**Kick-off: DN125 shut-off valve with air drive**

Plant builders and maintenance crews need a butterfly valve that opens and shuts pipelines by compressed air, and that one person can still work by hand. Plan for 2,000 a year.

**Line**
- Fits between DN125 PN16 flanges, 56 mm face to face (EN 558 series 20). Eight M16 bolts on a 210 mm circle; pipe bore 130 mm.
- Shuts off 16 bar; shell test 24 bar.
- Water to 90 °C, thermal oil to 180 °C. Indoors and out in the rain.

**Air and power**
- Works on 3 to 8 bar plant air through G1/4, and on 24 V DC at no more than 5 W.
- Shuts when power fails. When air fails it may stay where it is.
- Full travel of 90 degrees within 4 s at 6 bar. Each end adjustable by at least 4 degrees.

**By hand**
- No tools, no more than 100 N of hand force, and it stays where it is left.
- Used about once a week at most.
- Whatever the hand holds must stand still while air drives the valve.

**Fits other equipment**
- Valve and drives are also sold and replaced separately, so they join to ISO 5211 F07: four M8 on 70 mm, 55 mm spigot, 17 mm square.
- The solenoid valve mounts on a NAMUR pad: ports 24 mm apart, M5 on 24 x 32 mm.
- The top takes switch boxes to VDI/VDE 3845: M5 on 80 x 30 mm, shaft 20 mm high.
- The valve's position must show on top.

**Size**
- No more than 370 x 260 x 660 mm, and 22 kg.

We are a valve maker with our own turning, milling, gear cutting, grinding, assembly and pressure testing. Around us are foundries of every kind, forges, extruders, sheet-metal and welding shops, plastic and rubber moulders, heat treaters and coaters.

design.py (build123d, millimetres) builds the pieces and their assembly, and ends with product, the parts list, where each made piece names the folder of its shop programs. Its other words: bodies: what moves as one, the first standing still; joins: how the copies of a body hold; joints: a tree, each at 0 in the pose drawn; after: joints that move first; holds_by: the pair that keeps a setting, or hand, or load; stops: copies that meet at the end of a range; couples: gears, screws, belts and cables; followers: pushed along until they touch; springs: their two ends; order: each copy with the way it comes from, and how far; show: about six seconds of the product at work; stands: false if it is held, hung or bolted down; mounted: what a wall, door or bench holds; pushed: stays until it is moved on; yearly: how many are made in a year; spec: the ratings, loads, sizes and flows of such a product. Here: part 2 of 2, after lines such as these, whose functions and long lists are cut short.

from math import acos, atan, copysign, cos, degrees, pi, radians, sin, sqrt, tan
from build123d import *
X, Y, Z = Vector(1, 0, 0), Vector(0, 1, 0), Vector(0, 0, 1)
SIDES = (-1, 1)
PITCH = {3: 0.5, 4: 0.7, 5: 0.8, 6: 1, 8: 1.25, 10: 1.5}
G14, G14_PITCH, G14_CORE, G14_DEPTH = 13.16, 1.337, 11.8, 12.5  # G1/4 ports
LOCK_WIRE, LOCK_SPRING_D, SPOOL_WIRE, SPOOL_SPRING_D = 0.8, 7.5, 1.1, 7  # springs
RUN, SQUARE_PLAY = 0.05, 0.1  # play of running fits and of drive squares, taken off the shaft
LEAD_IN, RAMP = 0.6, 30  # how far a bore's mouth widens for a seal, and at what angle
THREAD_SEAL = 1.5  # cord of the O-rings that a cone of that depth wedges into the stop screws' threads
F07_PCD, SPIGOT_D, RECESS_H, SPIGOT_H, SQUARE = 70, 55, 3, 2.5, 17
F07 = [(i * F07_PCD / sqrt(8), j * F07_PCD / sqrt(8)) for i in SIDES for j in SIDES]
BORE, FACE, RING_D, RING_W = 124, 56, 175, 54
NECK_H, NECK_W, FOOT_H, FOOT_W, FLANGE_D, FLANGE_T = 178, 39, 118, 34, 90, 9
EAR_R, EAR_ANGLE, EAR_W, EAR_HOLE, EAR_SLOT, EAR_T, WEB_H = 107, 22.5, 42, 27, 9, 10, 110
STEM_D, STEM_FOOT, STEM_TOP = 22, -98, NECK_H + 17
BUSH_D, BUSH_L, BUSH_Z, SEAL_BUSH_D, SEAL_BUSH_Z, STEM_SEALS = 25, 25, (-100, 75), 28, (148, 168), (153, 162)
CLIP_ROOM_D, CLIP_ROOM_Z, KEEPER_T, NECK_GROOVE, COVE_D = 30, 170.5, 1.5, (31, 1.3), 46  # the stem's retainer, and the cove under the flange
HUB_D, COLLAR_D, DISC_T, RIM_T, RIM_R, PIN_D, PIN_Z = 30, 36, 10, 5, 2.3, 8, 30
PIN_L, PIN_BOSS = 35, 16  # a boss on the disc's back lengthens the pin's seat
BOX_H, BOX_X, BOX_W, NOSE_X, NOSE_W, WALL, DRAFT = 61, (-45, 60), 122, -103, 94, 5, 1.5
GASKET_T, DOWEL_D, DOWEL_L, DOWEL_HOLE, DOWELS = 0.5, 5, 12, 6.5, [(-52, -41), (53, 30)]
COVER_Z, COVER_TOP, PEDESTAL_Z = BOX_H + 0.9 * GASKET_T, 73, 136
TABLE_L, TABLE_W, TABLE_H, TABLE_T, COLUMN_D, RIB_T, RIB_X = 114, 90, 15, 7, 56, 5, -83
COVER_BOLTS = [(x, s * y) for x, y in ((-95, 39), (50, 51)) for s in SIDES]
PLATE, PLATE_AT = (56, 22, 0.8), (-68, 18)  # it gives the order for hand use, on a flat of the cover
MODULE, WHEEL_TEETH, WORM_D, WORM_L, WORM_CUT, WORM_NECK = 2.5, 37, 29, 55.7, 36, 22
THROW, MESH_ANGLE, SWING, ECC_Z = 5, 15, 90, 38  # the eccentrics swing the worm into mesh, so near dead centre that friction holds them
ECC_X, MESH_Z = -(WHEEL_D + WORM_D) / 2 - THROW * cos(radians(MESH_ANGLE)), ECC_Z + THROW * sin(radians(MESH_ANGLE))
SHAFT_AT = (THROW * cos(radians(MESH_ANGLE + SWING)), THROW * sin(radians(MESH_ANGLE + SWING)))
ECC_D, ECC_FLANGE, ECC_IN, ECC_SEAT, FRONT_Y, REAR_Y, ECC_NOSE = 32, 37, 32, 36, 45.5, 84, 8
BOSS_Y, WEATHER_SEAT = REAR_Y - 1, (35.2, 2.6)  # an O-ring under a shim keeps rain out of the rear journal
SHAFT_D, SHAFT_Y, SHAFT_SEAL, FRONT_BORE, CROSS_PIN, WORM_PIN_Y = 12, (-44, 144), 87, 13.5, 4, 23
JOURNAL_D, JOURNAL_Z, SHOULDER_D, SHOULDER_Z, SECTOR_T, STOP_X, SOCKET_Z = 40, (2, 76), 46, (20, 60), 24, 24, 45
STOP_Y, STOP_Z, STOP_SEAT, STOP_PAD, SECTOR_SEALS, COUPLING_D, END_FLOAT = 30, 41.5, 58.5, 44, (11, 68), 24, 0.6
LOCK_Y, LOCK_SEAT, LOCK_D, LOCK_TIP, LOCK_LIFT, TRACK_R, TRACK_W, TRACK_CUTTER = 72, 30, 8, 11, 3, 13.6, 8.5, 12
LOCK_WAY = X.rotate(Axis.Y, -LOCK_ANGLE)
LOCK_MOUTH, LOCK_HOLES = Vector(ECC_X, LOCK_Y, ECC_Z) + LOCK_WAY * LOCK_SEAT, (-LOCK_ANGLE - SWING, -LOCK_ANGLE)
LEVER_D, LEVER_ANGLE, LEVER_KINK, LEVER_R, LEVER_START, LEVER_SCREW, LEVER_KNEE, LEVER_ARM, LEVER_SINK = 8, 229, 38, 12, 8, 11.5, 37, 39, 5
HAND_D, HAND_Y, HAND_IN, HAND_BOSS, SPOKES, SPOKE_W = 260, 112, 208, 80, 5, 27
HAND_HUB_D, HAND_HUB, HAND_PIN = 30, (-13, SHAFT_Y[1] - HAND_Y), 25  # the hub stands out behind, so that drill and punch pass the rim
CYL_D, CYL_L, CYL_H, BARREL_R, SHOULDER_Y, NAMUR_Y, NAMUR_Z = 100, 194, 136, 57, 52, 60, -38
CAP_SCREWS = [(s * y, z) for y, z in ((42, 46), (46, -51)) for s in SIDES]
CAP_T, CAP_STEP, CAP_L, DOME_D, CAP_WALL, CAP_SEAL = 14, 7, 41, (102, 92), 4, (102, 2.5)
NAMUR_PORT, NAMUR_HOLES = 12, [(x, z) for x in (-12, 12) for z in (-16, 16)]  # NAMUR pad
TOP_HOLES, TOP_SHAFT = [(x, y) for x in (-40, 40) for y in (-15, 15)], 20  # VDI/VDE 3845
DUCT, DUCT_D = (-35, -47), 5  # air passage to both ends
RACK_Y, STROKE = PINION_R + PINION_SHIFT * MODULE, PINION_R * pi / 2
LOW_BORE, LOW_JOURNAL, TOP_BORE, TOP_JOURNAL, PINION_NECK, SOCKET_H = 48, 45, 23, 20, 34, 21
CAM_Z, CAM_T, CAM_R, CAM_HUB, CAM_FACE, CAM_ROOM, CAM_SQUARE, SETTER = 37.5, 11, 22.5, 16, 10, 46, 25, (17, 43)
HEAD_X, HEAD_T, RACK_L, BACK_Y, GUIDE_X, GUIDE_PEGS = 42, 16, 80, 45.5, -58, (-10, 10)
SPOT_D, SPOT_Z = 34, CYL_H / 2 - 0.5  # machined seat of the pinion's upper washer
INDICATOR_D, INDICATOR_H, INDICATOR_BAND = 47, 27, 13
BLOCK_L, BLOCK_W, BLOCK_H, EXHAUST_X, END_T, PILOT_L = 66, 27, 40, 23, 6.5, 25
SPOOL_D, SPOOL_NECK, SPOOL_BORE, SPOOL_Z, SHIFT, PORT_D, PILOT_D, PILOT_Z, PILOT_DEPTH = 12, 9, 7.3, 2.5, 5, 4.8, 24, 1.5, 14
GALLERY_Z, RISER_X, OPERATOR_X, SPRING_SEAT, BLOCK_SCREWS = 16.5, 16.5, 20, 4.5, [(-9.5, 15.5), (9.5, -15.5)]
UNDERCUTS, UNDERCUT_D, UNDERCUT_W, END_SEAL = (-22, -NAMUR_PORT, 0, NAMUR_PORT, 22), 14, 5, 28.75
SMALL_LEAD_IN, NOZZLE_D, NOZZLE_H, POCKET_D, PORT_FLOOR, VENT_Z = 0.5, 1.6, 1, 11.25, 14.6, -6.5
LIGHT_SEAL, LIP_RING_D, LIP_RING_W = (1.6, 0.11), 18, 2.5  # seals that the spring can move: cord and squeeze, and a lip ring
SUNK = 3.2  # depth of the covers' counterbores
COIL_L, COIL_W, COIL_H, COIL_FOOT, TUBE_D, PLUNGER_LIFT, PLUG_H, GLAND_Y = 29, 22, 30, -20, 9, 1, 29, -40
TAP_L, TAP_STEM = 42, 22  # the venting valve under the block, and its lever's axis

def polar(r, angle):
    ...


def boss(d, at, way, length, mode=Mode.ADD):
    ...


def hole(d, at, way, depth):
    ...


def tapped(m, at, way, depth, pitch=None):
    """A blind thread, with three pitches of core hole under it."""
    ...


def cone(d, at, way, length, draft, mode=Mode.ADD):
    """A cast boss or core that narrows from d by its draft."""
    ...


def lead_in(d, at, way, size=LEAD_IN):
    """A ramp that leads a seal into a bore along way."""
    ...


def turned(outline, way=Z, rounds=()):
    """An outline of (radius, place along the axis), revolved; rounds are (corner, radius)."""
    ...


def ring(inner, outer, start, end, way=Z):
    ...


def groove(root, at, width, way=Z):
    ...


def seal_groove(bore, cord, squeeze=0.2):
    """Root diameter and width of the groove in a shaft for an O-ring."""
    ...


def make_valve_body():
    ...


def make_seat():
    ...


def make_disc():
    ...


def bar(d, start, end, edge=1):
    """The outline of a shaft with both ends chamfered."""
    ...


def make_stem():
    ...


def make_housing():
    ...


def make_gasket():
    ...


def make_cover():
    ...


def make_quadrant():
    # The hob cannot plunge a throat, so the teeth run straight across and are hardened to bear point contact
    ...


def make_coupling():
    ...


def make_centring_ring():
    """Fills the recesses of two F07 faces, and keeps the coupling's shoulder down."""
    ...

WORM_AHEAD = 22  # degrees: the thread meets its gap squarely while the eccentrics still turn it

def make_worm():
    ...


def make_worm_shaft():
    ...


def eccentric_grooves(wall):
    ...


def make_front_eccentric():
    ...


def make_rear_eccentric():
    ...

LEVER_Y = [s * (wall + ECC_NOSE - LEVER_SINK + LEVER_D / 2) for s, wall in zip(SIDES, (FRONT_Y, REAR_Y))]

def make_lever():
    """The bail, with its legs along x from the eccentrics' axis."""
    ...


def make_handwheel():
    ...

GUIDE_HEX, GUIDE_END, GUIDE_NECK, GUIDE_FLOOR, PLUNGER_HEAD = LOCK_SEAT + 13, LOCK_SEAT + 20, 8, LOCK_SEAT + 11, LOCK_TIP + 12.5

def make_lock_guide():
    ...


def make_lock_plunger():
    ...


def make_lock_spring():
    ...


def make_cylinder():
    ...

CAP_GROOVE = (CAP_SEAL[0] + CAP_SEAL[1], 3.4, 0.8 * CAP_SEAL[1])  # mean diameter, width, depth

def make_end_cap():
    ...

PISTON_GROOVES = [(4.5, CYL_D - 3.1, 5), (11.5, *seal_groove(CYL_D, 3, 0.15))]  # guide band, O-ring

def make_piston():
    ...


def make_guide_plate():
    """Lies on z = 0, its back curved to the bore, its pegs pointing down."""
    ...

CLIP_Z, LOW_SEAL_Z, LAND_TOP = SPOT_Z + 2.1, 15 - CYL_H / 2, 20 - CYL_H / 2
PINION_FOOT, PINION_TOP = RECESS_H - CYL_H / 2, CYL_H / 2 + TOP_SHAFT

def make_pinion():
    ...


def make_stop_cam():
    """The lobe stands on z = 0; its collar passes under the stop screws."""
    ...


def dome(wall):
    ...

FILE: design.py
def make_indicator():
    """A dome over the pinion's top, which is z = 0; two keys lie in its slot, a quarter turn round from the pointers."""
    top = INDICATOR_H + 1 - TOP_SHAFT
    with BuildPart() as indicator:
        add(dome(0))
        for s in SIDES:  # pointers
            cone(6, (0, s * 12.5, 0), Z, top - 0.5, 3)
        add(dome(2), mode=Mode.SUBTRACT)
        cone(16, (0, 0, top - 1), -Z, top - 1, 1.5)
        cone(12, (0, 0, top), -Z, top - 2, 1.5, Mode.SUBTRACT)
        hole(6.4, (0, 0, 0), Z, 2)
        with BuildSketch():
            with GridLocations(11, 1, 2, 1):
                Rectangle(3, 3.9)
        extrude(amount=-3, taper=1)
    return indicator.part


# ---- Solenoid valve

def make_valve_block():
    x, y, z = BLOCK_L / 2, BLOCK_W / 2, BLOCK_H / 2
    with BuildPart() as block:
        Box(BLOCK_L, BLOCK_W, BLOCK_H)
        hole(SPOOL_D, (-x, 0, SPOOL_Z), X, BLOCK_L)
        for at, passage in zip((-EXHAUST_X, 0, EXHAUST_X), UNDERCUTS[::2]):
            hole(G14, (at, 0, -z), Z, G14_DEPTH)
            hole(G14_CORE, (at, 0, -z), Z, PORT_FLOOR)
            hole(PORT_D, (passage, 0, -z), Z, z)
        for at in UNDERCUTS:  # the seals never touch a port's edge, and ramps lead them back into the bore
            hole(UNDERCUT_D, (at - UNDERCUT_W / 2, 0, SPOOL_Z), X, UNDERCUT_W)
            for s in SIDES:
                lead_in(SPOOL_D, (at + s * UNDERCUT_W / 2, 0, SPOOL_Z), s * X, SMALL_LEAD_IN)
        hole(3.5, (0, 0, 0), Z, GALLERY_Z + 1)
        hole(2.5, (x, 0, GALLERY_Z), -X, x)
        hole(5, (x, 0, GALLERY_Z), -X, 0.8)
        with BuildSketch(Plane.YZ.offset(x)):  # vents the pilot piston's back
            SlotCenterPoint((0, -z), (0, VENT_Z), 3)
        extrude(amount=-1, mode=Mode.SUBTRACT)
        for s in SIDES:
            lead_in(SPOOL_D, (s * x, 0, SPOOL_Z), -s * X, SMALL_LEAD_IN)
            hole(PORT_D, (s * NAMUR_PORT, y, 0), -Y, y)
            hole(20, (s * NAMUR_PORT, y, 0), -Y, 1.6)
            for across, height in BLOCK_SCREWS:
                tapped(3, (s * x, across, s * height), -s * X, 6)
        for at, height in NAMUR_HOLES[1:3]:
            hole(5.5, (at, y, height), -Y, BLOCK_W)
    return block.part


def end_block(length, sunk):
    """A cover along z with two sunk screws."""
    with BuildPart() as cover:
        Box(BLOCK_W, BLOCK_H, length, align=(Align.CENTER, Align.CENTER, Align.MIN))
        with Locations(*[(*at, length) for at in BLOCK_SCREWS]):
            CounterBoreHole(1.7, 3, sunk)
    return cover.part


COVER_BORES = [(SPOOL_D + 1, 1.5), (SPOOL_BORE, SPRING_SEAT), (2, END_T)]  # room for the spool's end, spring seat and vent


def make_spring_cover():
    with BuildPart() as cover:
        add(end_block(END_T, SUNK))
        for d, depth in COVER_BORES:
            hole(d, (0, -SPOOL_Z, 0), Z, depth)
    return cover.part


def make_pilot_housing():
    with BuildPart() as housing:
        add(end_block(PILOT_L, SUNK + 2))
        hole(PILOT_D, (0, PILOT_Z, 0), Z, PILOT_DEPTH)
        lead_in(PILOT_D, (0, PILOT_Z, 0), Z, SMALL_LEAD_IN)
        hole(2, (0, GALLERY_Z, 0), Z, RISER_X)
        hole(2.5, (0, BLOCK_H / 2, RISER_X), -Y, BLOCK_H / 2 + 1)
        hole(2.98, (0, BLOCK_H / 2, RISER_X), -Y, 2.5)
        hole(12, (0, 0, PILOT_L), -Z, 4)
        floor = OPERATOR_X - NOZZLE_H
        hole(POCKET_D, (0, 0, floor), Z, PILOT_L)
        cone(NOZZLE_D + 2 * NOZZLE_H, (0, 0, floor), Z, NOZZLE_H, 45)  # the plunger's rubber insert seals on this nozzle
        hole(1.2, (0, 0, OPERATOR_X), -Z, OPERATOR_X - RISER_X)
        hole(1.5, (0, -4.5, floor), -Z, 6)
    return housing.part


# The seals of each land, with the spool at rest: a pair that shuts one side of a working port or the other, and one at each end
LANDS = [[SHIFT / 2 + x for x in seals] for seals in ([-END_SEAL], *[[s * NAMUR_PORT + k * SHIFT / 2 for k in SIDES] for s in SIDES], [END_SEAL])]
SPOOL_GROOVES = [(x, *seal_groove(SPOOL_D, *LIGHT_SEAL)) for seals in LANDS for x in seals]
PISTON_X, SPOOL_SPRING = BLOCK_L / 2 + SHIFT, (-BLOCK_L / 2 - SPRING_SEAT, 10.5)


def spool_outline():
    """The middle lands are longer than the undercuts and the end lands stay in the bore, so four lands always guide it."""
    r, neck, flank = (SPOOL_D - RUN) / 2, SPOOL_NECK / 2, 1.75
    ramp = (r - neck) / tan(radians(RAMP))
    lands = [p for seals in LANDS for p in ((neck, seals[0] - flank - ramp), (r, seals[0] - flank), (r, seals[-1] + flank), (neck, seals[-1] + flank + ramp))]
    start = lands[1][1] - 0.75
    return [(0, start), (r - 0.75 * tan(radians(RAMP)), start), *lands[1:], (neck, PISTON_X), (0, PISTON_X)]


def make_spool():
    with BuildPart() as spool:
        add(turned(spool_outline()))
        for x, root, width in SPOOL_GROOVES:
            groove(root, x, width)
        hole(SPOOL_BORE, (0, 0, SPOOL_SPRING[1]), -Z, BLOCK_L)  # the spring lies in here, clear of the sealing bore
    return spool.part


PILOT_TOP = PILOT_DEPTH - SHIFT
PILOT_PISTON = [(0, 0), (PILOT_D / 2 - 0.1, 0), (PILOT_D / 2 - 0.1, PILOT_TOP - 0.5), (3, PILOT_TOP - 0.5), (3, PILOT_TOP), (0, PILOT_TOP)]
PILOT_GROOVE = (5, LIP_RING_D, LIP_RING_W + 0.5)


def make_pilot_piston():
    """It only bears on the spool's end, so its bore need not line up with the spool's."""
    at, root, width = PILOT_GROOVE
    with BuildPart() as piston:
        add(turned(PILOT_PISTON))
        groove(root, at, width)
    return piston.part


def make_spool_spring():
    return ring(SPOOL_SPRING_D - 2 * SPOOL_WIRE, SPOOL_SPRING_D, 0, SPOOL_SPRING[1] - SPOOL_SPRING[0])


# ---- Bought parts

def o_ring(bore, cord):
    return Solid.make_torus((bore + cord) / 2, cord / 2)


def lip_ring():
    """Its lips open toward +z."""
    inner, outer, half = LIP_RING_D / 2, PILOT_D / 2, LIP_RING_W / 2
    return turned([(inner + 0.2, -half), (outer - 0.2, -half), (outer + 0.2, half), (outer - 0.3, half), (outer - 0.9, 0), (inner + 0.9, 0), (inner + 0.3, half), (inner - 0.2, half)])


def seal_bush():
    low, high = SEAL_BUSH_Z
    with BuildPart() as bush:
        add(ring(STEM_D, SEAL_BUSH_D, low, high))
        lead_in(STEM_D, (0, 0, high), -Z)
    return bush.part


def hexagon(across, start, end):
    with BuildPart() as prism:
        with BuildSketch(Plane.XY.offset(start)):
            RegularPolygon(across / 2, 6, major_radius=False)
        extrude(amount=end - start)
        add(turned(bar(1.17 * across, start, end, 0.085 * across)), mode=Mode.INTERSECT)
    return prism.part


def screw(m, length, head_d=0, head_h=0, key=0):
    """A socket screw, or without a head a set screw."""
    with BuildPart() as part:
        add(turned(bar(m, -length, 0, 0.1 * m)[:3] + [(m / 2, 0), (0, 0)]))
        if head_h:
            add(turned([(0, 0), (head_d / 2, 0), *bar(head_d, 0, head_h, 0.08 * m)[3:]]))
        with BuildSketch(Plane.XY.offset(head_h)):
            RegularPolygon(key / 2, 6, major_radius=False)
        extrude(amount=-0.5 * (head_h or m), mode=Mode.SUBTRACT)
    return part.part


def bolt(length):
    with BuildPart() as part:
        add(hexagon(13, 0, 5.3))
        add(turned(bar(8, -length, 1, 0.6)))
    return part.part


def nut(m, across, height):
    with BuildPart() as part:
        add(hexagon(across, 0, height))
        Hole(m / 2)
    return part.part


def slit(whole):
    """A ring, cut open so that it springs into its groove."""
    with BuildPart() as clip:
        add(whole)
        Box(CYL_D, 2, 20, align=(Align.MIN, Align.CENTER, Align.CENTER), mode=Mode.SUBTRACT)
    return clip.part


def spring_pin(length):
    """As it sits in its hole, with its slot closed up"""
    return ring(CROSS_PIN - 1.6, CROSS_PIN, -length / 2, length / 2)


def circlip(root, outer):
    with BuildPart() as clip:
        with BuildSketch():
            Circle(outer / 2)
            with Locations((outer / 2 - 0.5, 0)):
                RectangleRounded(5, 10, 2)
            Circle(root / 2, mode=Mode.SUBTRACT)
            with Locations(*[(outer / 2, s * 3) for s in SIDES]):
                Circle(1, mode=Mode.SUBTRACT)
        extrude(amount=1.2)
    return slit(clip.part)


def stop_cap():
    with BuildPart() as cap:
        add(turned([(0, 0), (11, 0), (11, 9), (10, 10), (10, 21.5), (0, 21.5)], Z, [(4, 9)]))
        with BuildSketch():
            RegularPolygon(7.98, 6, major_radius=False)
        extrude(amount=9, mode=Mode.SUBTRACT)
        hole(11, (0, 0, 0), Z, 17)
    return cap.part


def knob():
    with BuildPart() as ball:
        with Locations((0, 0, 7)):
            Sphere(8)
        split(bisect_by=Plane.XY)
        hole(4, (0, 0, 0), Z, 7)
    return ball.part


def fitting():
    with BuildPart() as part:
        add(hexagon(14, 0, 5))
        add(hexagon(12, 7, 18))
        add(turned([(0, -8), (G14 / 2, -8), (G14 / 2, 1), (5, 1), (5, 21), (0, 21)]))
        Hole(3)
    return part.part


def venting_valve():
    """A ball valve along z, drawn open. Shut, its lever lies over the lug, and a padlock goes through both."""
    with BuildPart() as part:
        add(turned([(0, -8), (G14 / 2, -8), (G14 / 2, 0), (8, 0), (8, 9), (10, 11), (10, TAP_L - 5), (0, TAP_L - 5)]))
        add(hexagon(21, TAP_L - 11, TAP_L))
        boss(14, (0, 0, TAP_STEM), Y, 24)
        boss(6, (0, 0, TAP_STEM), Y, 30)
        with Locations((-18, 22, TAP_STEM)):  # lug
            Box(36, 2, 12)
        with Locations((0, 26, TAP_STEM + 16)):  # lever
            Box(12, 2, 44)
        hole(7, (-30, 20, TAP_STEM), Y, 4)
        hole(7, (0, 24.5, TAP_STEM + 30), Y, 4)
        hole(2.5, (-11, 0, TAP_STEM), X, 3)  # mouth of the vent, which the ball shuts here
        Hole(3)
        hole(G14, (0, 0, TAP_L), -Z, 10)
    return part.part


def order_plate():
    with BuildPart() as plate:
        Box(*PLATE, align=(Align.CENTER, Align.CENTER, Align.MIN))
    return plate.part


def silencer():
    with BuildPart() as part:
        add(hexagon(15, 0, 5))
        add(turned([(0, -7), (G14 / 2, -7), (G14 / 2, 1), (6, 1), (6, 5), (4, 7), (0, 7)]))
        hole(8, (0, 0, -7), Z, 12)
    return part.part


def operator_tube():
    """From the pilot housing's face; its bore vents the pilot air."""
    end = COIL_L + 8.5
    return turned([(5, -4), (6, -4), (6, 0), (7.5, 0), (7.5, 1.5), (TUBE_D / 2, 1.5), (TUBE_D / 2, COIL_L + 1), (4, COIL_L + 1), (4, end), (0.75, end), (0.75, 13), (3.55, 13), (3.55, -2), (5, -2)])


def operator_plunger():
    with BuildPart() as part:
        add(turned(bar(7, OPERATOR_X - PILOT_L, 13 - PLUNGER_LIFT, 0.5)))
        with GridLocations(8, 1, 2, 1):  # flutes for the exhaust
            Box(2, 8, 40, mode=Mode.SUBTRACT)
    return part.part


def blades():
    """The two supply blades and the earth blade of a form B plug."""
    with BuildPart() as part:
        with Locations(*[(s * 5.5, COIL_FOOT - 3, 9) for s in SIDES]):
            Box(0.8, 7, 6.3)
        with Locations((0, COIL_FOOT - 3, 20)):
            Box(6.3, 7, 0.8)
    return part.part


def coil():
    with BuildPart() as part:
        with Locations((0, COIL_FOOT + COIL_H / 2, COIL_L / 2)):
            Box(COIL_W, COIL_H, COIL_L)
        fillet(part.edges(), 1.5)
        Hole(TUBE_D / 2 + 0.05)
        add(blades())
        hole(3, (0, COIL_FOOT, COIL_L / 2), Y, 7)
    return part.part


def coil_nut():
    with BuildPart() as part:
        add(turned(bar(17, 0, 8)))
        with PolarLocations(9, 12):
            Cylinder(1.2, 20, mode=Mode.SUBTRACT)
        Hole(4)
    return part.part


def plug_insert():
    with BuildPart() as part:
        with Locations((0, COIL_FOOT - 7.5, COIL_L / 2)):
            Box(18, 15, 24)
        boss(7, (0, COIL_FOOT, COIL_L / 2), -Y, PLUG_H - 2)
        add(blades(), mode=Mode.SUBTRACT)
        hole(3.4, (0, COIL_FOOT, COIL_L / 2), -Y, PLUG_H)
    return part.part


def plug_hood():
    with BuildPart() as part:
        with Locations((0, COIL_FOOT - PLUG_H / 2, COIL_L / 2)):
            Box(21, PLUG_H, 27)
        fillet(part.edges().filter_by(Axis.Y), 1.5)
        boss(15, (0, GLAND_Y, 1), -Z, 20)
        with Locations((0, COIL_FOOT - PLUG_H / 2 + 1, COIL_L / 2)):
            Box(18, PLUG_H - 2, 24, mode=Mode.SUBTRACT)
        hole(9, (0, GLAND_Y, 3), -Z, 22)
        hole(3.4, (0, COIL_FOOT, COIL_L / 2), -Y, PLUG_H)
    return part.part


def gland_nut():
    with BuildPart() as part:
        add(hexagon(17, -2, 6))
        hole(15, (0, 0, 0), Z, 6)
        Hole(3.5)
    return part.part


def at(point, way=Z):
    """Places a piece whose z points along way."""
    return Location(Plane(point, x_dir=Y if abs(way.X) else X, z_dir=way))


def up(z):
    return Pos(0, 0, z)


VALVE_Z = polar(EAR_R, EAR_ANGLE)[0] + EAR_W / 2
GEAR_Z = VALVE_Z + NECK_H
ACT_Z = GEAR_Z + PEDESTAL_Z + CYL_H / 2
SOL_AT = Vector(0, -NAMUR_Y - BLOCK_W / 2, ACT_Z + NAMUR_Z)
SPOOL_AT, PILOT_AT = SOL_AT + Z * SPOOL_Z, SOL_AT + Vector(PISTON_X, 0, PILOT_Z)
ECC_AT = Vector(ECC_X, 0, GEAR_Z + ECC_Z)
WORM_AT = ECC_AT + Vector(SHAFT_AT[0], 0, SHAFT_AT[1])
LOCK_AT = ECC_AT + Y * LOCK_Y

if __name__ == "__main__":
    valve, box, act, sol = up(VALVE_Z), up(GEAR_Z), up(ACT_Z), Pos(SOL_AT)
    sleeves = [(at(ECC_AT, s * Y), wall) for s, wall in zip(SIDES, (FRONT_Y, REAR_Y))]
    shaft, lock, spool = at(WORM_AT, Y), at(LOCK_AT, LOCK_WAY), at(SPOOL_AT, X)
    bail = Pos(ECC_AT) * Rot(0, -LEVER_ANGLE, 0)
    stops = [box * at((STOP_SEAT, s * STOP_Y, STOP_Z), X) for s in SIDES]
    pistons = [act * Rot(0, 0, a) * Pos(HEAD_X, 0, 0) for a in (180, 0)]
    caps = [act * Rot(0, 0, a) * at((CYL_L / 2, 0, 0), X) for a in (180, 0)]
    setters = [act * at((s * SETTER[0], -SHOULDER_Y, SETTER[1]), -Y) for s in SIDES]
    spring_end, pilot = [sol * at((s * BLOCK_L / 2, 0, 0), s * X) for s in SIDES]
    coil_at = pilot * up(PILOT_L + 1.5)
    end_cap, piston, m8_washer = make_end_cap(), make_piston(), ring(8.4, 16, 0, 1.6)
    assembly = Compound(children=[
        valve * make_valve_body(),  # Valve body-1
        valve * make_seat(),  # Seat-1
        valve * make_disc(),  # Disc-1
        valve * make_stem(),  # Stem-1
        valve * at((0, -HUB_D / 2, PIN_Z), Y) * turned(bar(PIN_D, 0, PIN_L, 0.8)),  # Disc pin-1
        *[valve * up(z) * ring(STEM_D, BUSH_D, 0, BUSH_L) for z in BUSH_Z],  # Stem bush
        valve * seal_bush(),  # Seal bush-1
        *[valve * up(z) * o_ring(18, 2.5) for z in STEM_SEALS],  # Stem seal
        valve * up(CLIP_ROOM_Z - 1.2) * slit(ring(STEM_D - 1, STEM_D + 2.5, 0, 1.2)),  # Stem circlip-1
        valve * up(CLIP_ROOM_Z) * ring(STEM_D, CLIP_ROOM_D - 0.1, 0, KEEPER_T),  # Retaining ring-1
        valve * up(CLIP_ROOM_Z + KEEPER_T + 0.05) * slit(ring(NECK_GROOVE[0] - 3.5, NECK_GROOVE[0], 0, 1.2)),  # Neck circlip-1
        box * make_housing(),  # Gear housing-1
        *[box * Pos(x, y, BOX_H - DOWEL_HOLE + 0.5) * turned(bar(DOWEL_D, 0, DOWEL_L, 0.5)) for x, y in DOWELS],  # Cover dowel
        box * up((BOX_H + COVER_Z - GASKET_T) / 2) * make_gasket(),  # Gasket-1
        box * make_cover(),  # Gear cover-1
        box * Pos(*PLATE_AT, COVER_TOP - 1) * order_plate(),  # Order plate-1
        *[box * Pos(x, y, COVER_TOP - 1) * m8_washer for x, y in COVER_BOLTS],  # Cover washer
        *[box * Pos(x, y, COVER_TOP + 0.6) * bolt(25) for x, y in COVER_BOLTS],  # Cover bolt
        *[box * at((x, y, -FLANGE_T), -Z) * bolt(20) for x, y in F07],  # Flange bolt
        box * make_quadrant(),  # Quadrant-1
        *[box * up(z) * o_ring(36, 2.5) for z in SECTOR_SEALS],  # Quadrant seal
        box * make_coupling(),  # Coupling-1
        box * up(PEDESTAL_Z - RECESS_H) * make_centring_ring(),  # Centring ring-1
        shaft * make_worm(),  # Worm-1
        shaft * make_worm_shaft(),  # Worm shaft-1
        *[at(WORM_AT, s * Y) * up(WORM_L / 2) * ring(SHAFT_D, 26, 0, 4) for s in SIDES],  # Thrust bearing
        shaft * up(SHAFT_SEAL) * o_ring(9.5, 1.5),  # Shaft seal-1
        shaft * at((0, 0, WORM_PIN_Y), X) * spring_pin(WORM_NECK),  # Worm pin-1
        shaft * up(HAND_Y) * make_handwheel(),  # Handwheel-1
        shaft * at((0, 0, HAND_Y + HAND_PIN), X) * spring_pin(HAND_HUB_D),  # Handwheel pin-1
        sleeves[0][0] * make_front_eccentric(),  # Front eccentric-1
        sleeves[1][0] * make_rear_eccentric(),  # Rear eccentric-1
        *[p * up(eccentric_grooves(wall)[0][0]) * o_ring(28.5, 2) for p, wall in sleeves],  # Eccentric seal
        sleeves[1][0] * up(BOSS_Y - WEATHER_SEAT[1] / 2) * o_ring(ECC_D - 0.5, 2),  # Weather seal-1
        sleeves[1][0] * ring(ECC_D, 45, BOSS_Y, REAR_Y),  # Weather shim-1
        *[p * up(eccentric_grooves(wall)[1][0]) * slit(o_ring(ECC_D - 2, 2)) for p, wall in sleeves],  # Snap ring
        bail * make_lever(),  # Clutch lever-1
        *[bail * at((LEVER_SCREW, y + s * LEVER_D / 2, 0), s * Y) * screw(4, 16, 7.6, 2.2, 2.5) for s, y in zip(SIDES, LEVER_Y)],  # Lever screw
        lock * make_lock_guide(),  # Lock guide-1
        lock * make_lock_plunger(),  # Lock plunger-1
        lock * up(PLUNGER_HEAD) * make_lock_spring(),  # Lock spring-1
        lock * up(GUIDE_END) * knob(),  # Lock knob-1
        *[p * up(STOP_X + 0.3 + 50 - STOP_SEAT) * screw(10, 50, key=5) for p in stops],  # Gear stop
        *[p * up(-0.6) * o_ring(9, THREAD_SEAL) for p in stops],  # Gear stop seal
        *[p * ring(10.5, 20, 0, 2) for p in stops],  # Gear stop washer
        *[p * up(2) * nut(10, 16, 8.4) for p in stops],  # Gear stop nut
        *[p * up(2) * stop_cap() for p in stops],  # Stop cap
        act * make_cylinder(),  # Cylinder-1
        *[box * at((x, y, PEDESTAL_Z - TABLE_T), -Z) * screw(8, 20, 13, 8, 6) for x, y in F07],  # Actuator screw
        *[p * end_cap for p in caps],  # End cap
        *[p * up(CAP_GROOVE[2] / 2) * o_ring(*CAP_SEAL) for p in caps],  # Cap seal
        *[p * Pos(*q, CAP_T) * screw(6, 30, 10, 6, 5) for p in caps for q in CAP_SCREWS],  # Cap screw
        *[act * at((s * CYL_L / 2, *DUCT), -s * X) * turned(bar(DUCT_D + 0.6, 0, 5, 0.5)) for s in SIDES],  # Duct plug
        *[p * piston for p in pistons],  # Piston
        *[p * at((PISTON_GROOVES[0][0], 0, 0), X) * slit(ring(CYL_D - 3.1, CYL_D - 0.1, -2.4, 2.4)) for p in pistons],  # Guide band
        *[p * at((PISTON_GROOVES[1][0], 0, 0), X) * o_ring(94.5, 3) for p in pistons],  # Piston seal
        *[p * at((GUIDE_X, -BACK_Y, 0), -Y) * make_guide_plate() for p in pistons],  # Guide plate
        act * make_pinion(),  # Pinion-1
        act * up(CAM_Z) * make_stop_cam(),  # Stop cam-1
        act * up(PINION_FOOT) * ring(LOW_JOURNAL, LOW_BORE, 0, 7.5),  # Lower bearing-1
        act * up(SPOT_Z - 15) * ring(TOP_JOURNAL, TOP_BORE, 0, 15),  # Upper bearing-1
        act * up(LOW_SEAL_Z) * o_ring(44, 2.5),  # Lower seal-1
        act * up(SPOT_Z - 16.5) * o_ring(TOP_JOURNAL, 2),  # Upper seal-1
        *[act * up(z) * ring(TOP_JOURNAL + 0.2, 32, 0, 1) for z in (CAM_Z + CAM_T, SPOT_Z)],  # Pinion washer
        act * up(SPOT_Z + 1) * ring(TOP_JOURNAL, 28, 0, 1),  # Thrust washer-1
        act * up(CLIP_Z + 0.05) * circlip(TOP_JOURNAL - 1, 24),  # Pinion circlip-1
        *[p * up(CAM_FACE + 55 - SHOULDER_Y) * screw(8, 55, key=4) for p in setters],  # Stop screw
        *[p * up(-0.6) * o_ring(7, THREAD_SEAL) for p in setters],  # Stop seal
        *[p * m8_washer for p in setters],  # Stop washer
        *[p * up(1.6) * nut(8, 13, 6.8) for p in setters],  # Stop nut
        act * up(PINION_TOP) * Rot(0, 0, 90) * make_indicator(),  # Indicator-1
        act * up(PINION_TOP + 2) * screw(6, 12, 10, 6, 5),  # Indicator screw-1
        sol * make_valve_block(),  # Valve block-1
        *[sol * at((s * NAMUR_PORT, BLOCK_W / 2 - 0.8, 0), Y) * o_ring(16, 2) for s in SIDES],  # Port seal
        *[sol * at((x, -BLOCK_W / 2, z), -Y) * screw(5, 35, 8.5, 5, 4) for x, z in NAMUR_HOLES[1:3]],  # Block screw
        spool * make_spool(),  # Spool-1
        *[spool * up(x) * o_ring(9.1, 1.6) for x, _, _ in SPOOL_GROOVES],  # Spool seal
        spool * up(SPOOL_SPRING[0]) * make_spool_spring(),  # Spool spring-1
        at(PILOT_AT, X) * make_pilot_piston(),  # Pilot piston-1
        at(PILOT_AT, X) * up(PILOT_GROOVE[0]) * lip_ring(),  # Pilot seal-1
        spring_end * make_spring_cover(),  # Spring cover-1
        *[spring_end * Pos(*q, END_T - SUNK) * screw(3, 8, 5.5, 3, 2.5) for q in BLOCK_SCREWS],  # Spring cover screw
        pilot * make_pilot_housing(),  # Pilot housing-1
        *[pilot * Pos(*q, PILOT_L - SUNK - 2) * screw(3, 25, 5.5, 3, 2.5) for q in BLOCK_SCREWS],  # Pilot screw
        pilot * Pos(0, GALLERY_Z, -0.4) * o_ring(2.5, 1),  # Gallery seal-1
        pilot * at((0, BLOCK_H / 2 - 2, RISER_X), Y) * turned(bar(3, 0, 4, 0.3)),  # Gallery plug-1
        pilot * up(PILOT_L) * operator_tube(),  # Operator tube-1
        pilot * up(PILOT_L) * operator_plunger(),  # Operator plunger-1
        coil_at * coil(),  # Coil-1
        coil_at * up(COIL_L) * coil_nut(),  # Coil nut-1
        coil_at * plug_insert(),  # Plug insert-1
        coil_at * plug_hood(),  # Plug hood-1
        coil_at * Pos(0, GLAND_Y, -19) * gland_nut(),  # Gland nut-1
        coil_at * at((0, COIL_FOOT - PLUG_H, COIL_L / 2), -Y) * screw(3, 35, 5.6, 2.4, 2),  # Plug screw-1
        sol * at((0, 0, -BLOCK_H / 2), -Z) * venting_valve(),  # Venting valve-1
        sol * at((0, 0, -BLOCK_H / 2 - TAP_L), -Z) * fitting(),  # Air fitting-1
        *[sol * at((s * EXHAUST_X, 0, -BLOCK_H / 2), -Z) * silencer() for s in SIDES],  # Silencer
    ])


def made(name, material, finish, **more):
    return {name: {"folder": name.lower().replace(" ", "_"), "material": material, "finish": finish, **more}}


def bought(name, finish="stainless steel", **more):
    return {"bought": name, "finish": finish, **more}


def seal(size, compound="NBR"):
    return bought(f"ORING {size}", "black rubber", material=f"rubber {compound}")


def thread(male, d, pitch, start, end):
    return {"male": male, "d": d, "pitch": pitch, "from": list(start), "to": list(end)}


def each(name, count=2):
    return [f"{name}-{k + 1}" for k in range(count)]


def put(copies, way=None, travel=30):
    step = {"put": [copies] if isinstance(copies, str) else copies}
    return step if way is None else {**step, "from": list(way), "travel": travel}


def sideways(name, lift):
    """Four fasteners that are brought in from front and back, then along z."""
    return [{"put": each(name, 4)[k::2], "path": [[0, 0, lift], [10, s * 120, 0]]} for k, s in enumerate(SIDES)]


def group(name, *steps):
    return {"group": name, "steps": list(steps)}


BLACK, JET = "#1c1c1e paint", "#0c0c0e paint"
OPERATOR, PLUG = "pilot operator 3/2, 9 mm tube, sprung plunger", "valve plug form B, 3 screw terminals"
OUTWARD = [(k, s) for k, s in zip((1, 2), SIDES)]
BUSHES = [*each("Stem bush"), "Seal bush-1"]
TURNS, VALVE_NM = 90 * WHEEL_TEETH - WORM_AHEAD, 70
NAMUR_AT, SUPPLY_AT = SOL_AT + Y * BLOCK_W / 2, SOL_AT - Z * BLOCK_H / 2

product = {
    "name": "Pneumatic butterfly valve DN125 with declutchable handwheel",
    "yearly": 2000,
    "pieces": {
        **made("Valve body", "stainless steel 316", "stainless steel"),
        **made("Seat", "rubber FKM", "black rubber"),
        **made("Disc", "stainless steel 316", "stainless steel"),
        **made("Stem", "stainless steel 17-4PH", "stainless steel"),
        **made("Gear housing", "aluminium A356", BLACK, threads=[thread(False, 12, 1, LOCK_MOUTH, LOCK_MOUTH - LOCK_WAY * (LOCK_SEAT - ECC_D / 2)),
               *[thread(False, 10, PITCH[10], (STOP_SEAT, s * STOP_Y, STOP_Z), (STOP_PAD, s * STOP_Y, STOP_Z)) for s in SIDES]]),
        **made("Gasket", "card", "black rubber"),  # oil-proof, NBR-bound gasket paper
        **made("Gear cover", "aluminium A380", BLACK),
        **made("Quadrant", "ductile iron GJS-600", "cast iron"),
        **made("Coupling", "alloy steel 42CrMo4", "zinc steel"),  # quenched and tempered
        **made("Centring ring", "aluminium 6061-T6", "aluminium"),
        **made("Worm", "steel C45", "steel"),
        **made("Worm shaft", "stainless steel 420", "stainless steel"),
        **made("Handwheel", "cast iron", BLACK),
        **made("Front eccentric", "steel C45", "blackened steel"),
        **made("Rear eccentric", "steel C45", "blackened steel"),
        **made("Clutch lever", "stainless steel 304", "stainless steel"),
        **made("Lock guide", "brass C360", "brass", threads=[thread(True, 12, 1, (0, 0, LOCK_SEAT - 13), (0, 0, LOCK_SEAT - 2))]),
        **made("Lock plunger", "stainless steel 303", "stainless steel"),
        **made("Lock spring", "stainless steel 304", "stainless steel"),
        **made("Cylinder", "aluminium 6063-T6", "anodised aluminium", threads=[thread(False, 8, PITCH[8], (s * SETTER[0], -SHOULDER_Y, SETTER[1]), (s * SETTER[0], -SHOULDER_Y / 2, SETTER[1])) for s in SIDES]),
        **made("End cap", "aluminium A380", "#d8262a paint"),
        **made("Piston", "aluminium A380", "aluminium"),
        **made("Guide plate", "acetal (POM)", "white plastic"),
        **made("Pinion", "steel C45", "nickel"),
        **made("Stop cam", "alloy steel 42CrMo4", "blackened steel"),
        **made("Indicator", "ABS", "black plastic"),  # its pointers are printed white
        **made("Valve block", "aluminium 6061-T6", JET),
        **made("Spool", "aluminium 6061-T6", "aluminium"),
        **made("Spool spring", "spring steel", "blackened steel"),
        **made("Pilot piston", "acetal (POM)", "white plastic"),
        **made("Spring cover", "aluminium 6061-T6", JET),
        **made("Pilot housing", "aluminium 6061-T6", JET),
        "Disc pin": bought("hardened stainless dowel pin ISO 8734 8 x 35", material="stainless steel 17-4PH"),
        "Stem bush": bought("plain bush 22 x 25 x 25, PTFE-lined", "bronze", material="phosphor bronze"),
        "Seal bush": bought("seamless bush ISO 4379 22 x 28 x 20", "bronze", material="phosphor bronze"),  # pressed in with sealing compound
        "Stem seal": seal("18x2.5", "FKM"),
        "Retaining ring": bought("shim ring DIN 988 22 x 30 x 1.5", material="stainless steel 316"),
        "Stem circlip": bought("shaft snap ring SW 22 x 1.2", material="stainless spring steel 301", flexible=True),
        "Neck circlip": bought("bore snap ring SB 30 x 1.2", material="stainless spring steel 301", flexible=True),  # takes the stem's blow-out force
        "Cover dowel": bought("ISO2338 5x12"),
        "Cover washer": bought("ISO7089 M8"),
        "Cover bolt": bought("ISO4017 M8x25"),
        "Flange bolt": bought("ISO4017 M8x20"),
        "Order plate": bought("printed aluminium plate 56 x 22 x 0.8, self-adhesive", "aluminium", material="aluminium 6061-T6"),
        "Quadrant seal": seal("36x2.5", "FKM"),
        "Thrust bearing": bought("needle thrust bearing AXK 1226 with two washers, 12 x 26 x 4", "steel", material="bearing steel 100Cr6"),
        "Shaft seal": seal("9.5x1.5", "FKM"),
        "Worm pin": bought("spring pin ISO 8752 4 x 22", "blackened steel", material="spring steel"),
        "Handwheel pin": bought("spring pin ISO 8752 4 x 30", "zinc steel", material="spring steel"),
        "Eccentric seal": seal("28.5x2", "FKM"),
        "Weather seal": seal("31.5x2", "FKM"),
        "Weather shim": bought("shim ring DIN 988 32 x 45 x 1", material="stainless steel 304"),
        "Snap ring": bought("wire snap ring 32 x 2", "chrome", material="stainless spring steel 301", flexible=True),
        "Lever screw": bought("ISO7380 M4x16"),
        "Lock knob": bought("ball knob DIN 319 16 M4", "black plastic", material="bakelite", threads=[thread(False, 4, PITCH[4], (0, 0, 0), (0, 0, 7))]),
        "Gear stop": bought("ISO4026 M10x50"),
        "Gear stop seal": seal("9x1.5", "FKM"),
        "Gear stop washer": bought("ISO7089 M10", "blackened steel"),
        "Gear stop nut": bought("ISO4032 M10"),
        "Stop cap": bought("nut cap M10", "black plastic", material="LDPE"),
        "Actuator screw": bought("ISO4762 M8x20", "blackened steel"),
        "Cap seal": seal("102x2.5"),
        "Cap screw": bought("ISO4762 M6x30"),
        "Duct plug": bought("rubber plug 5.6 x 5", "black rubber", material="rubber NBR"),
        "Guide band": bought("piston guide ring 100 x 97 x 4.8", "white plastic", material="acetal (POM)", flexible=True),
        "Piston seal": seal("94.5x3"),
        "Lower bearing": bought("plain bush 45 x 48 x 7.5", "white plastic", material="acetal (POM)"),
        "Upper bearing": bought("plain bush 20 x 23 x 15, PTFE-lined", "bronze", material="phosphor bronze"),  # bears the stop screws' side force
        "Lower seal": seal("44x2.5"),
        "Upper seal": seal("20x2"),
        "Pinion washer": bought("thrust washer 20 x 32 x 1", "white plastic", material="acetal (POM)"),
        "Thrust washer": bought("shim ring DIN 988 20 x 28 x 1", material="stainless steel 304"),
        "Pinion circlip": bought("circlip DIN 471 20 x 1.2", material="stainless spring steel 301", flexible=True),
        "Stop screw": bought("ISO4026 M8x55", "zinc steel", material="alloy steel 42CrMo4"),
        "Stop seal": seal("7x1.5"),
        "Stop washer": bought("ISO7089 M8"),
        "Stop nut": bought("ISO4032 M8"),
        "Indicator screw": bought("ISO4762 M6x12", "black plastic", material="PA6"),
        "Port seal": seal("16x2"),
        "Block screw": bought("ISO4762 M5x35"),
        "Spool seal": seal("9.1x1.6"),
        "Pilot seal": bought("pneumatic piston lip ring 24 x 18 x 2.5", "black rubber", material="rubber NBR"),
        "Spring cover screw": bought("ISO4762 M3x8"),
        "Pilot screw": bought("ISO4762 M3x25"),
        "Gallery seal": seal("2.5x1"),
        "Gallery plug": bought("ISO2338 3x4"),
        "Operator tube": bought(OPERATOR, material="stainless steel 430", threads=[thread(True, 12, 0.75, (0, 0, 0), (0, 0, -4)), thread(True, 8, 0.75, (0, 0, COIL_L + 1), (0, 0, COIL_L + 8.5))]),
        "Operator plunger": bought(OPERATOR, material="stainless steel 430"),
        "Coil": bought("solenoid coil 24 V DC 3 W, 22 mm, form B", "#2c2c30 plastic", material="PA6-GF30", grams=55, threads=[thread(False, 3, PITCH[3], (0, COIL_FOOT, COIL_L / 2), (0, COIL_FOOT + 7, COIL_L / 2))]),
        "Coil nut": bought("knurled coil nut M8 x 0.75", "black plastic", material="PA6", threads=[thread(False, 8, 0.75, (0, 0, 0), (0, 0, 8))]),
        "Plug insert": bought(PLUG, "dark grey plastic", material="PA6-GF30"),
        "Plug hood": bought(PLUG, "clear", material="PC", threads=[thread(True, 15, 1.5, (0, GLAND_Y, -19), (0, GLAND_Y, -12))]),  # Pg 9
        "Gland nut": bought(PLUG, "white plastic", material="PA6", threads=[thread(False, 15, 1.5, (0, 0, 0), (0, 0, 6))]),
        "Plug screw": bought("ISO7045 M3x35"),
        # the venting valve and the fitting come with sealant on their threads
        "Venting valve": bought("lockable venting ball valve 3/2, G1/4 male to female", "nickel", material="brass CW617N",
                                threads=[thread(True, G14, G14_PITCH, (0, 0, 0), (0, 0, -8)), thread(False, G14, G14_PITCH, (0, 0, TAP_L), (0, 0, TAP_L - 10))]),
        "Air fitting": bought("push-on fitting G1/4 for 8 mm tube", "nickel", material="brass CW617N", threads=[thread(True, G14, G14_PITCH, (0, 0, 0), (0, 0, -8))]),
        "Silencer": bought("flat sintered silencer G1/4", "brass", material="brass CW617N", threads=[thread(True, G14, G14_PITCH, (0, 0, 0), (0, 0, -7))]),
    },
    "bodies": {
        "frame": ["Valve body-1"],
        "spindle": ["Stem-1", "Disc-1", "Disc pin-1", *each("Stem seal"), "Stem circlip-1", "Quadrant-1", *each("Quadrant seal"), "Coupling-1", "Pinion-1", "Stop cam-1",
                    "Lower seal-1", "Thrust washer-1", "Pinion circlip-1", "Indicator-1", "Indicator screw-1"],
        **{f"piston {k}": [f"{name}-{k}" for name in ("Piston", "Guide band", "Piston seal", "Guide plate")] for k in (1, 2)},
        "clutch": ["Front eccentric-1", "Rear eccentric-1", *each("Eccentric seal"), *each("Snap ring"), "Clutch lever-1", *each("Lever screw")],
        "worm": ["Worm shaft-1", "Worm-1", *each("Thrust bearing"), "Shaft seal-1", "Worm pin-1", "Handwheel-1", "Handwheel pin-1"],  # each bearing's outer washer stands still
        "lock": ["Lock plunger-1", "Lock knob-1"],
        "spool": ["Spool-1", *each("Spool seal", 6)],
        "pilot piston": ["Pilot piston-1", "Pilot seal-1"],
        "plunger": ["Operator plunger-1"],
    },
    "joins": [
        *[[bush, "Valve body-1", "press"] for bush in BUSHES],
        ["Disc pin-1", "Disc-1", "press"], ["Disc pin-1", "Stem-1", "press"],
        ["Worm pin-1", "Worm-1", "press"], ["Worm pin-1", "Worm shaft-1", "press"],
        ["Handwheel pin-1", "Handwheel-1", "press"], ["Handwheel pin-1", "Worm shaft-1", "press"],
        ["Seat-1", "Valve body-1", "press"],  # folded in, and held by its lips and the stem
        # anaerobic compound locks the threads that a hand works loose
        ["Lock knob-1", "Lock plunger-1", "glue"], ["Lever screw-1", "Front eccentric-1", "glue"], ["Lever screw-2", "Rear eccentric-1", "glue"],
        ["Lower bearing-1", "Cylinder-1", "press"], ["Upper bearing-1", "Cylinder-1", "press"],
        ["Order plate-1", "Gear cover-1", "glue"],
        ["Gallery plug-1", "Pilot housing-1", "press"], *[[dowel, "Gear housing-1", "press"] for dowel in each("Cover dowel")],
        *[join for k in (1, 2) for join in ([f"Stop cap-{k}", f"Gear stop nut-{k}", "press"], [f"Guide plate-{k}", f"Piston-{k}", "press"], [f"Duct plug-{k}", "Cylinder-1", "press"])],
    ],
    "joints": [
        {"name": "valve", "type": "hinge", "on": "frame", "moves": "spindle", "at": [0, 0, GEAR_Z], "axis": [0, 0, 1], "range": [0, 90], "holds_by": ["Seat-1", "Disc-1"]},
        *[{"name": f"stroke {k}", "type": "slide", "on": "frame", "moves": f"piston {k}", "at": [s * HEAD_X, 0, ACT_Z], "axis": [s, 0, 0], "range": [0, STROKE]} for k, s in OUTWARD],
        {"name": "lock", "type": "slide", "on": "frame", "moves": "lock", "at": LOCK_AT, "axis": LOCK_WAY, "range": [0, LOCK_LIFT]},
        {"name": "clutch", "type": "hinge", "on": "frame", "moves": "clutch", "at": ECC_AT, "axis": [0, 1, 0], "range": [0, SWING], "after": {"lock": LOCK_LIFT},
         "holds_by": ["Lock plunger-1", "Rear eccentric-1"]},
        # in mesh the gear stops end the wheel's travel; out of mesh it spins freely
        {"name": "handwheel", "type": "hinge", "on": "clutch", "moves": "worm", "at": WORM_AT, "axis": [0, 1, 0], "range": [0, TURNS], "after": {"clutch": SWING}},
        # the coil lifts the plunger against a spring of its own, and pilot air then moves the piston; no joint links them
        *[{"name": name, "type": "slide", "on": "frame", "moves": body, "at": place, "axis": [-1, 0, 0], "range": [0, SHIFT]}
          for name, body, place in (("pilot", "pilot piston", PILOT_AT), ("spool", "spool", SPOOL_AT))],
        {"name": "plunger", "type": "slide", "on": "frame", "moves": "plunger", "at": SOL_AT + X * (BLOCK_L / 2 + PILOT_L), "axis": [1, 0, 0], "range": [0, PLUNGER_LIFT]},
    ],
    "stops": [  # the stop screws set each end by 5 degrees either way, and are drawn as locked
        {"joint": "valve", "at": 0, "between": ["Stop cam-1", "Stop screw-2"]}, {"joint": "valve", "at": 90, "between": ["Stop cam-1", "Stop screw-1"]},
        *[{"joint": "clutch", "at": a, "between": ["Rear eccentric-1", "Lock plunger-1"]} for a in (0, SWING)],
        {"joint": "lock", "at": 0, "between": ["Lock knob-1", "Lock guide-1"]}, {"joint": "lock", "at": LOCK_LIFT, "between": ["Lock plunger-1", "Lock guide-1"]},
        {"joint": "pilot", "at": 0, "between": ["Pilot piston-1", "Pilot housing-1"]}, {"joint": "pilot", "at": SHIFT, "between": ["Pilot piston-1", "Valve block-1"]},
        {"joint": "plunger", "at": 0, "between": ["Operator plunger-1", "Pilot housing-1"]}, {"joint": "plunger", "at": PLUNGER_LIFT, "between": ["Operator plunger-1", "Operator tube-1"]},
    ],
    "couples": [  # under air the pistons drive, and the pinion follows
        *[{"follows": f"stroke {k}", "drive": "valve", "ratio": STROKE / 90, "between": [f"Piston-{k}", "Pinion-1"]} for k in (1, 2)],
    ],
    "followers": [
        {"joint": "valve", "between": ["Quadrant-1", "Worm-1"], "pushed": True},  # a self-locking 37:1 worm gear, packed with MoS2 grease; coupled only while the clutch is in
        {"joint": "spool", "between": ["Spool-1", "Pilot piston-1"], "toward": -1},
    ],
    "springs": [
        {"copy": "Lock spring-1", "from": ["lock", LOCK_AT + LOCK_WAY * PLUNGER_HEAD], "to": ["frame", LOCK_AT + LOCK_WAY * GUIDE_FLOOR]},
        {"copy": "Spool spring-1", "from": ["frame", SPOOL_AT + X * SPOOL_SPRING[0]], "to": ["spool", SPOOL_AT + X * SPOOL_SPRING[1]]},
    ],
    "order": [
        put("Valve body-1"), {"put": ["Stem bush-1"], "path": [[0, 0, 60], [0, -60, 0]]},  # from the waterway
        put("Stem bush-2", Z, 110), put("Seal bush-1", Z, 40), put("Seat-1", -Y, 70), put("Disc-1", -Y, 70),
        group("stem", put("Stem-1"), put("Stem seal-1", Z, 60), put("Stem seal-2", Z, 60), put("Stem circlip-1", Z, 40)), put("@stem", Z, 300),
        put("Disc pin-1", -Y, 50), put("Retaining ring-1", Z), put("Neck circlip-1", Z),
        group("override", put("Gear housing-1"),
              *[step for (k, s), name in zip(OUTWARD, ("Front", "Rear")) for step in (
                  group(f"sleeve {k}", put(f"{name} eccentric-1"), put(f"Eccentric seal-{k}", s * Y, 60)),
                  {"put": [f"@sleeve {k}"], "path": [[0, -s * (20 + 19 * k), 0], [0, 0, 60]]})],
              put("Weather seal-1", Y), put("Weather shim-1", Y), *[put(f"Snap ring-{k}", s * Y) for k, s in OUTWARD],
              put("Thrust bearing-1", Z, 60), put("Thrust bearing-2", Z, 60), put("Worm-1", Z, 60),
              group("shaft", put("Worm shaft-1"), put("Shaft seal-1", Y, 60)), put("@shaft", Y, 150), put("Worm pin-1", X, 30),
              group("quadrant", put("Quadrant-1"), put("Quadrant seal-1", -Z), put("Quadrant seal-2", Z)), put("@quadrant", Z, 70),
              *[put(each(name), X, 60) for name in ("Gear stop", "Gear stop seal", "Gear stop washer", "Gear stop nut", "Stop cap")],
              group("lock", put("Lock guide-1"), put("Lock spring-1", -LOCK_WAY), put("Lock plunger-1", -LOCK_WAY, 50), put("Lock knob-1", LOCK_WAY)), put("@lock", LOCK_WAY),
              put("Clutch lever-1", (polar(1, LEVER_ANGLE)[0], 0, polar(1, LEVER_ANGLE)[1]), 60), put("Lever screw-1", -Y), put("Lever screw-2", Y),
              put(each("Cover dowel"), Z), put("Gasket-1", Z), put("Gear cover-1", Z), *sideways("Cover washer", 10), *sideways("Cover bolt", 30),
              {"put": ["Order plate-1"], "path": [[0, 0, 10], [-100, 0, 0]]}),
        put("@override", Z), *sideways("Flange bolt", -25), put("Coupling-1", Z, 130), put("Centring ring-1", Z),
        group("actuator", put("Cylinder-1"), put("Upper bearing-1", Z), put("Upper seal-1", -Z, 130), put("Pinion washer-1", -Z, 130), put("Stop cam-1", -Z, 130),
              *[step for k, s in OUTWARD for step in (
                  group(f"piston {k}", put(f"Piston-{k}"), put(f"Guide band-{k}", s * X), put(f"Piston seal-{k}", s * X), put(f"Guide plate-{k}", -s * Y)),
                  put(f"@piston {k}", s * X, 150))],
              group("pinion", put("Pinion-1"), put("Lower seal-1", -Z)), put("@pinion", -Z, 170), put("Lower bearing-1", -Z),
              put("Pinion washer-2", Z), put("Thrust washer-1", Z), put("Pinion circlip-1", Z),
              *[step for k, s in OUTWARD for step in (
                  put(f"Duct plug-{k}", s * X), group(f"cap {k}", put(f"End cap-{k}"), put(f"Cap seal-{k}", -s * X)), put(f"@cap {k}", s * X),
                  put(each("Cap screw", 8)[4 * k - 4:4 * k], s * X, 50))],
              *[put(each(name), -Y, 60) for name in ("Stop screw", "Stop seal", "Stop washer", "Stop nut")],
              put("Indicator-1", Z), put("Indicator screw-1", Z)),
        put("@actuator", Z), *sideways("Actuator screw", -30),
        group("solenoid valve", put("Valve block-1"),
              group("spool", put("Spool-1"), *[put(f"Spool seal-{k}", -X if k < 4 else X, 40) for k in (3, 2, 1, 4, 5, 6)]), put("@spool", X, 70),
              group("pilot piston", put("Pilot piston-1"), put("Pilot seal-1", X)),
              group("pilot", put("Pilot housing-1"), put("Gallery plug-1", Z), put("@pilot piston", -X)),
              put("Gallery seal-1", X), put("@pilot", X), put(each("Pilot screw"), X),
              put("Spool spring-1", -X, 55), put("Spring cover-1", -X), put(each("Spring cover screw"), -X),
              put(each("Silencer"), -Z), put("Venting valve-1", -Z), put("Air fitting-1", -Z),
              put(["Operator tube-1", "Operator plunger-1"], X), put("Coil-1", X, 40), put("Coil nut-1", X),
              put(["Plug insert-1", "Plug hood-1", "Gland nut-1"], -Z), put("Plug screw-1", -Z, 40),
              put(each("Port seal"), Y)),
        put("@solenoid valve", -Y), put(each("Block screw"), -Y, 40),

        put("Handwheel-1", Y, 60), put("Handwheel pin-1", X, 160),
    ],
    "show": [
        {"move": {"plunger": PLUNGER_LIFT, "pilot": SHIFT}, "seconds": 0.2}, {"move": {"valve": 90}, "seconds": 1.2},
        {"move": {"plunger": 0, "pilot": 0}, "seconds": 0.3}, {"move": {"valve": 0}, "seconds": 1.2},
        {"move": {"lock": LOCK_LIFT}, "seconds": 0.2}, {"move": {"clutch": SWING}, "seconds": 0.7}, {"move": {"lock": 0}, "seconds": 0.2},
        {"move": {"handwheel": TURNS}, "seconds": 3.5, "steady": True},
    ],
    "stands": False, "mounted": ["Valve body-1"],
    "spec": {
        "size": [335, 248, 598], "grams": 20000, "volts": 24, "watts": 3,
        "mates": [
            ["Valve body-1", "wafer valve 125"],  # EN 558 series 20, between EN 1092-1 flanges
            ["Valve body-1", "F07 valve top", [0, 0, GEAR_Z], Z], ["Gear housing-1", "F07 actuator", [0, 0, GEAR_Z], -Z],
            ["Gear cover-1", "F07 valve top", [0, 0, GEAR_Z + PEDESTAL_Z], Z], ["Cylinder-1", "F07 actuator", [0, 0, GEAR_Z + PEDESTAL_Z], -Z],
            ["Cylinder-1", "NAMUR pad", NAMUR_AT, -Y], ["Valve block-1", "NAMUR valve", NAMUR_AT, Y],
            ["Valve block-1", "G1/4 port", SUPPLY_AT, -Z],
        ],
        "work": [  # one of the two pistons, at 6 bar
            {"drive": "stroke 2", "by": "fluid", "rated": 0.6 * pi * CYL_D ** 2 / 4, "out": "valve", "travel": 90, "newtons": 1000 * VALVE_NM},
        ],
        "loads": [{"in": "Valve body-1", "bar": 16}, {"in": "Cylinder-1", "bar": 8}, {"joint": "valve", "newton_metres": VALVE_NM},
                  {"joint": "handwheel", "newton_metres": 24}, {"joint": "clutch", "newtons": 200}],
        "flows": [
            {"of": "water", "bar": 16, "in": [30, 4 - FACE / 2, VALVE_Z], "out": [30, FACE / 2 - 4, VALVE_Z], "open": {"valve": 90}, "shut": {"valve": 0}, "bore": 40},
            *[{"of": "air", "bar": 8, "in": SUPPLY_AT - Z * (TAP_L + 19), "out": room, "open": {"pilot": fed}, "shut": {"pilot": SHIFT - fed}, "bore": 2}
              for room, fed in (([0, 35, ACT_Z + 30], SHIFT), ([-CYL_L / 2 - 20, 0, ACT_Z], 0), ([CYL_L / 2 + 20, 0, ACT_Z], 0))],
        ],
    },
}
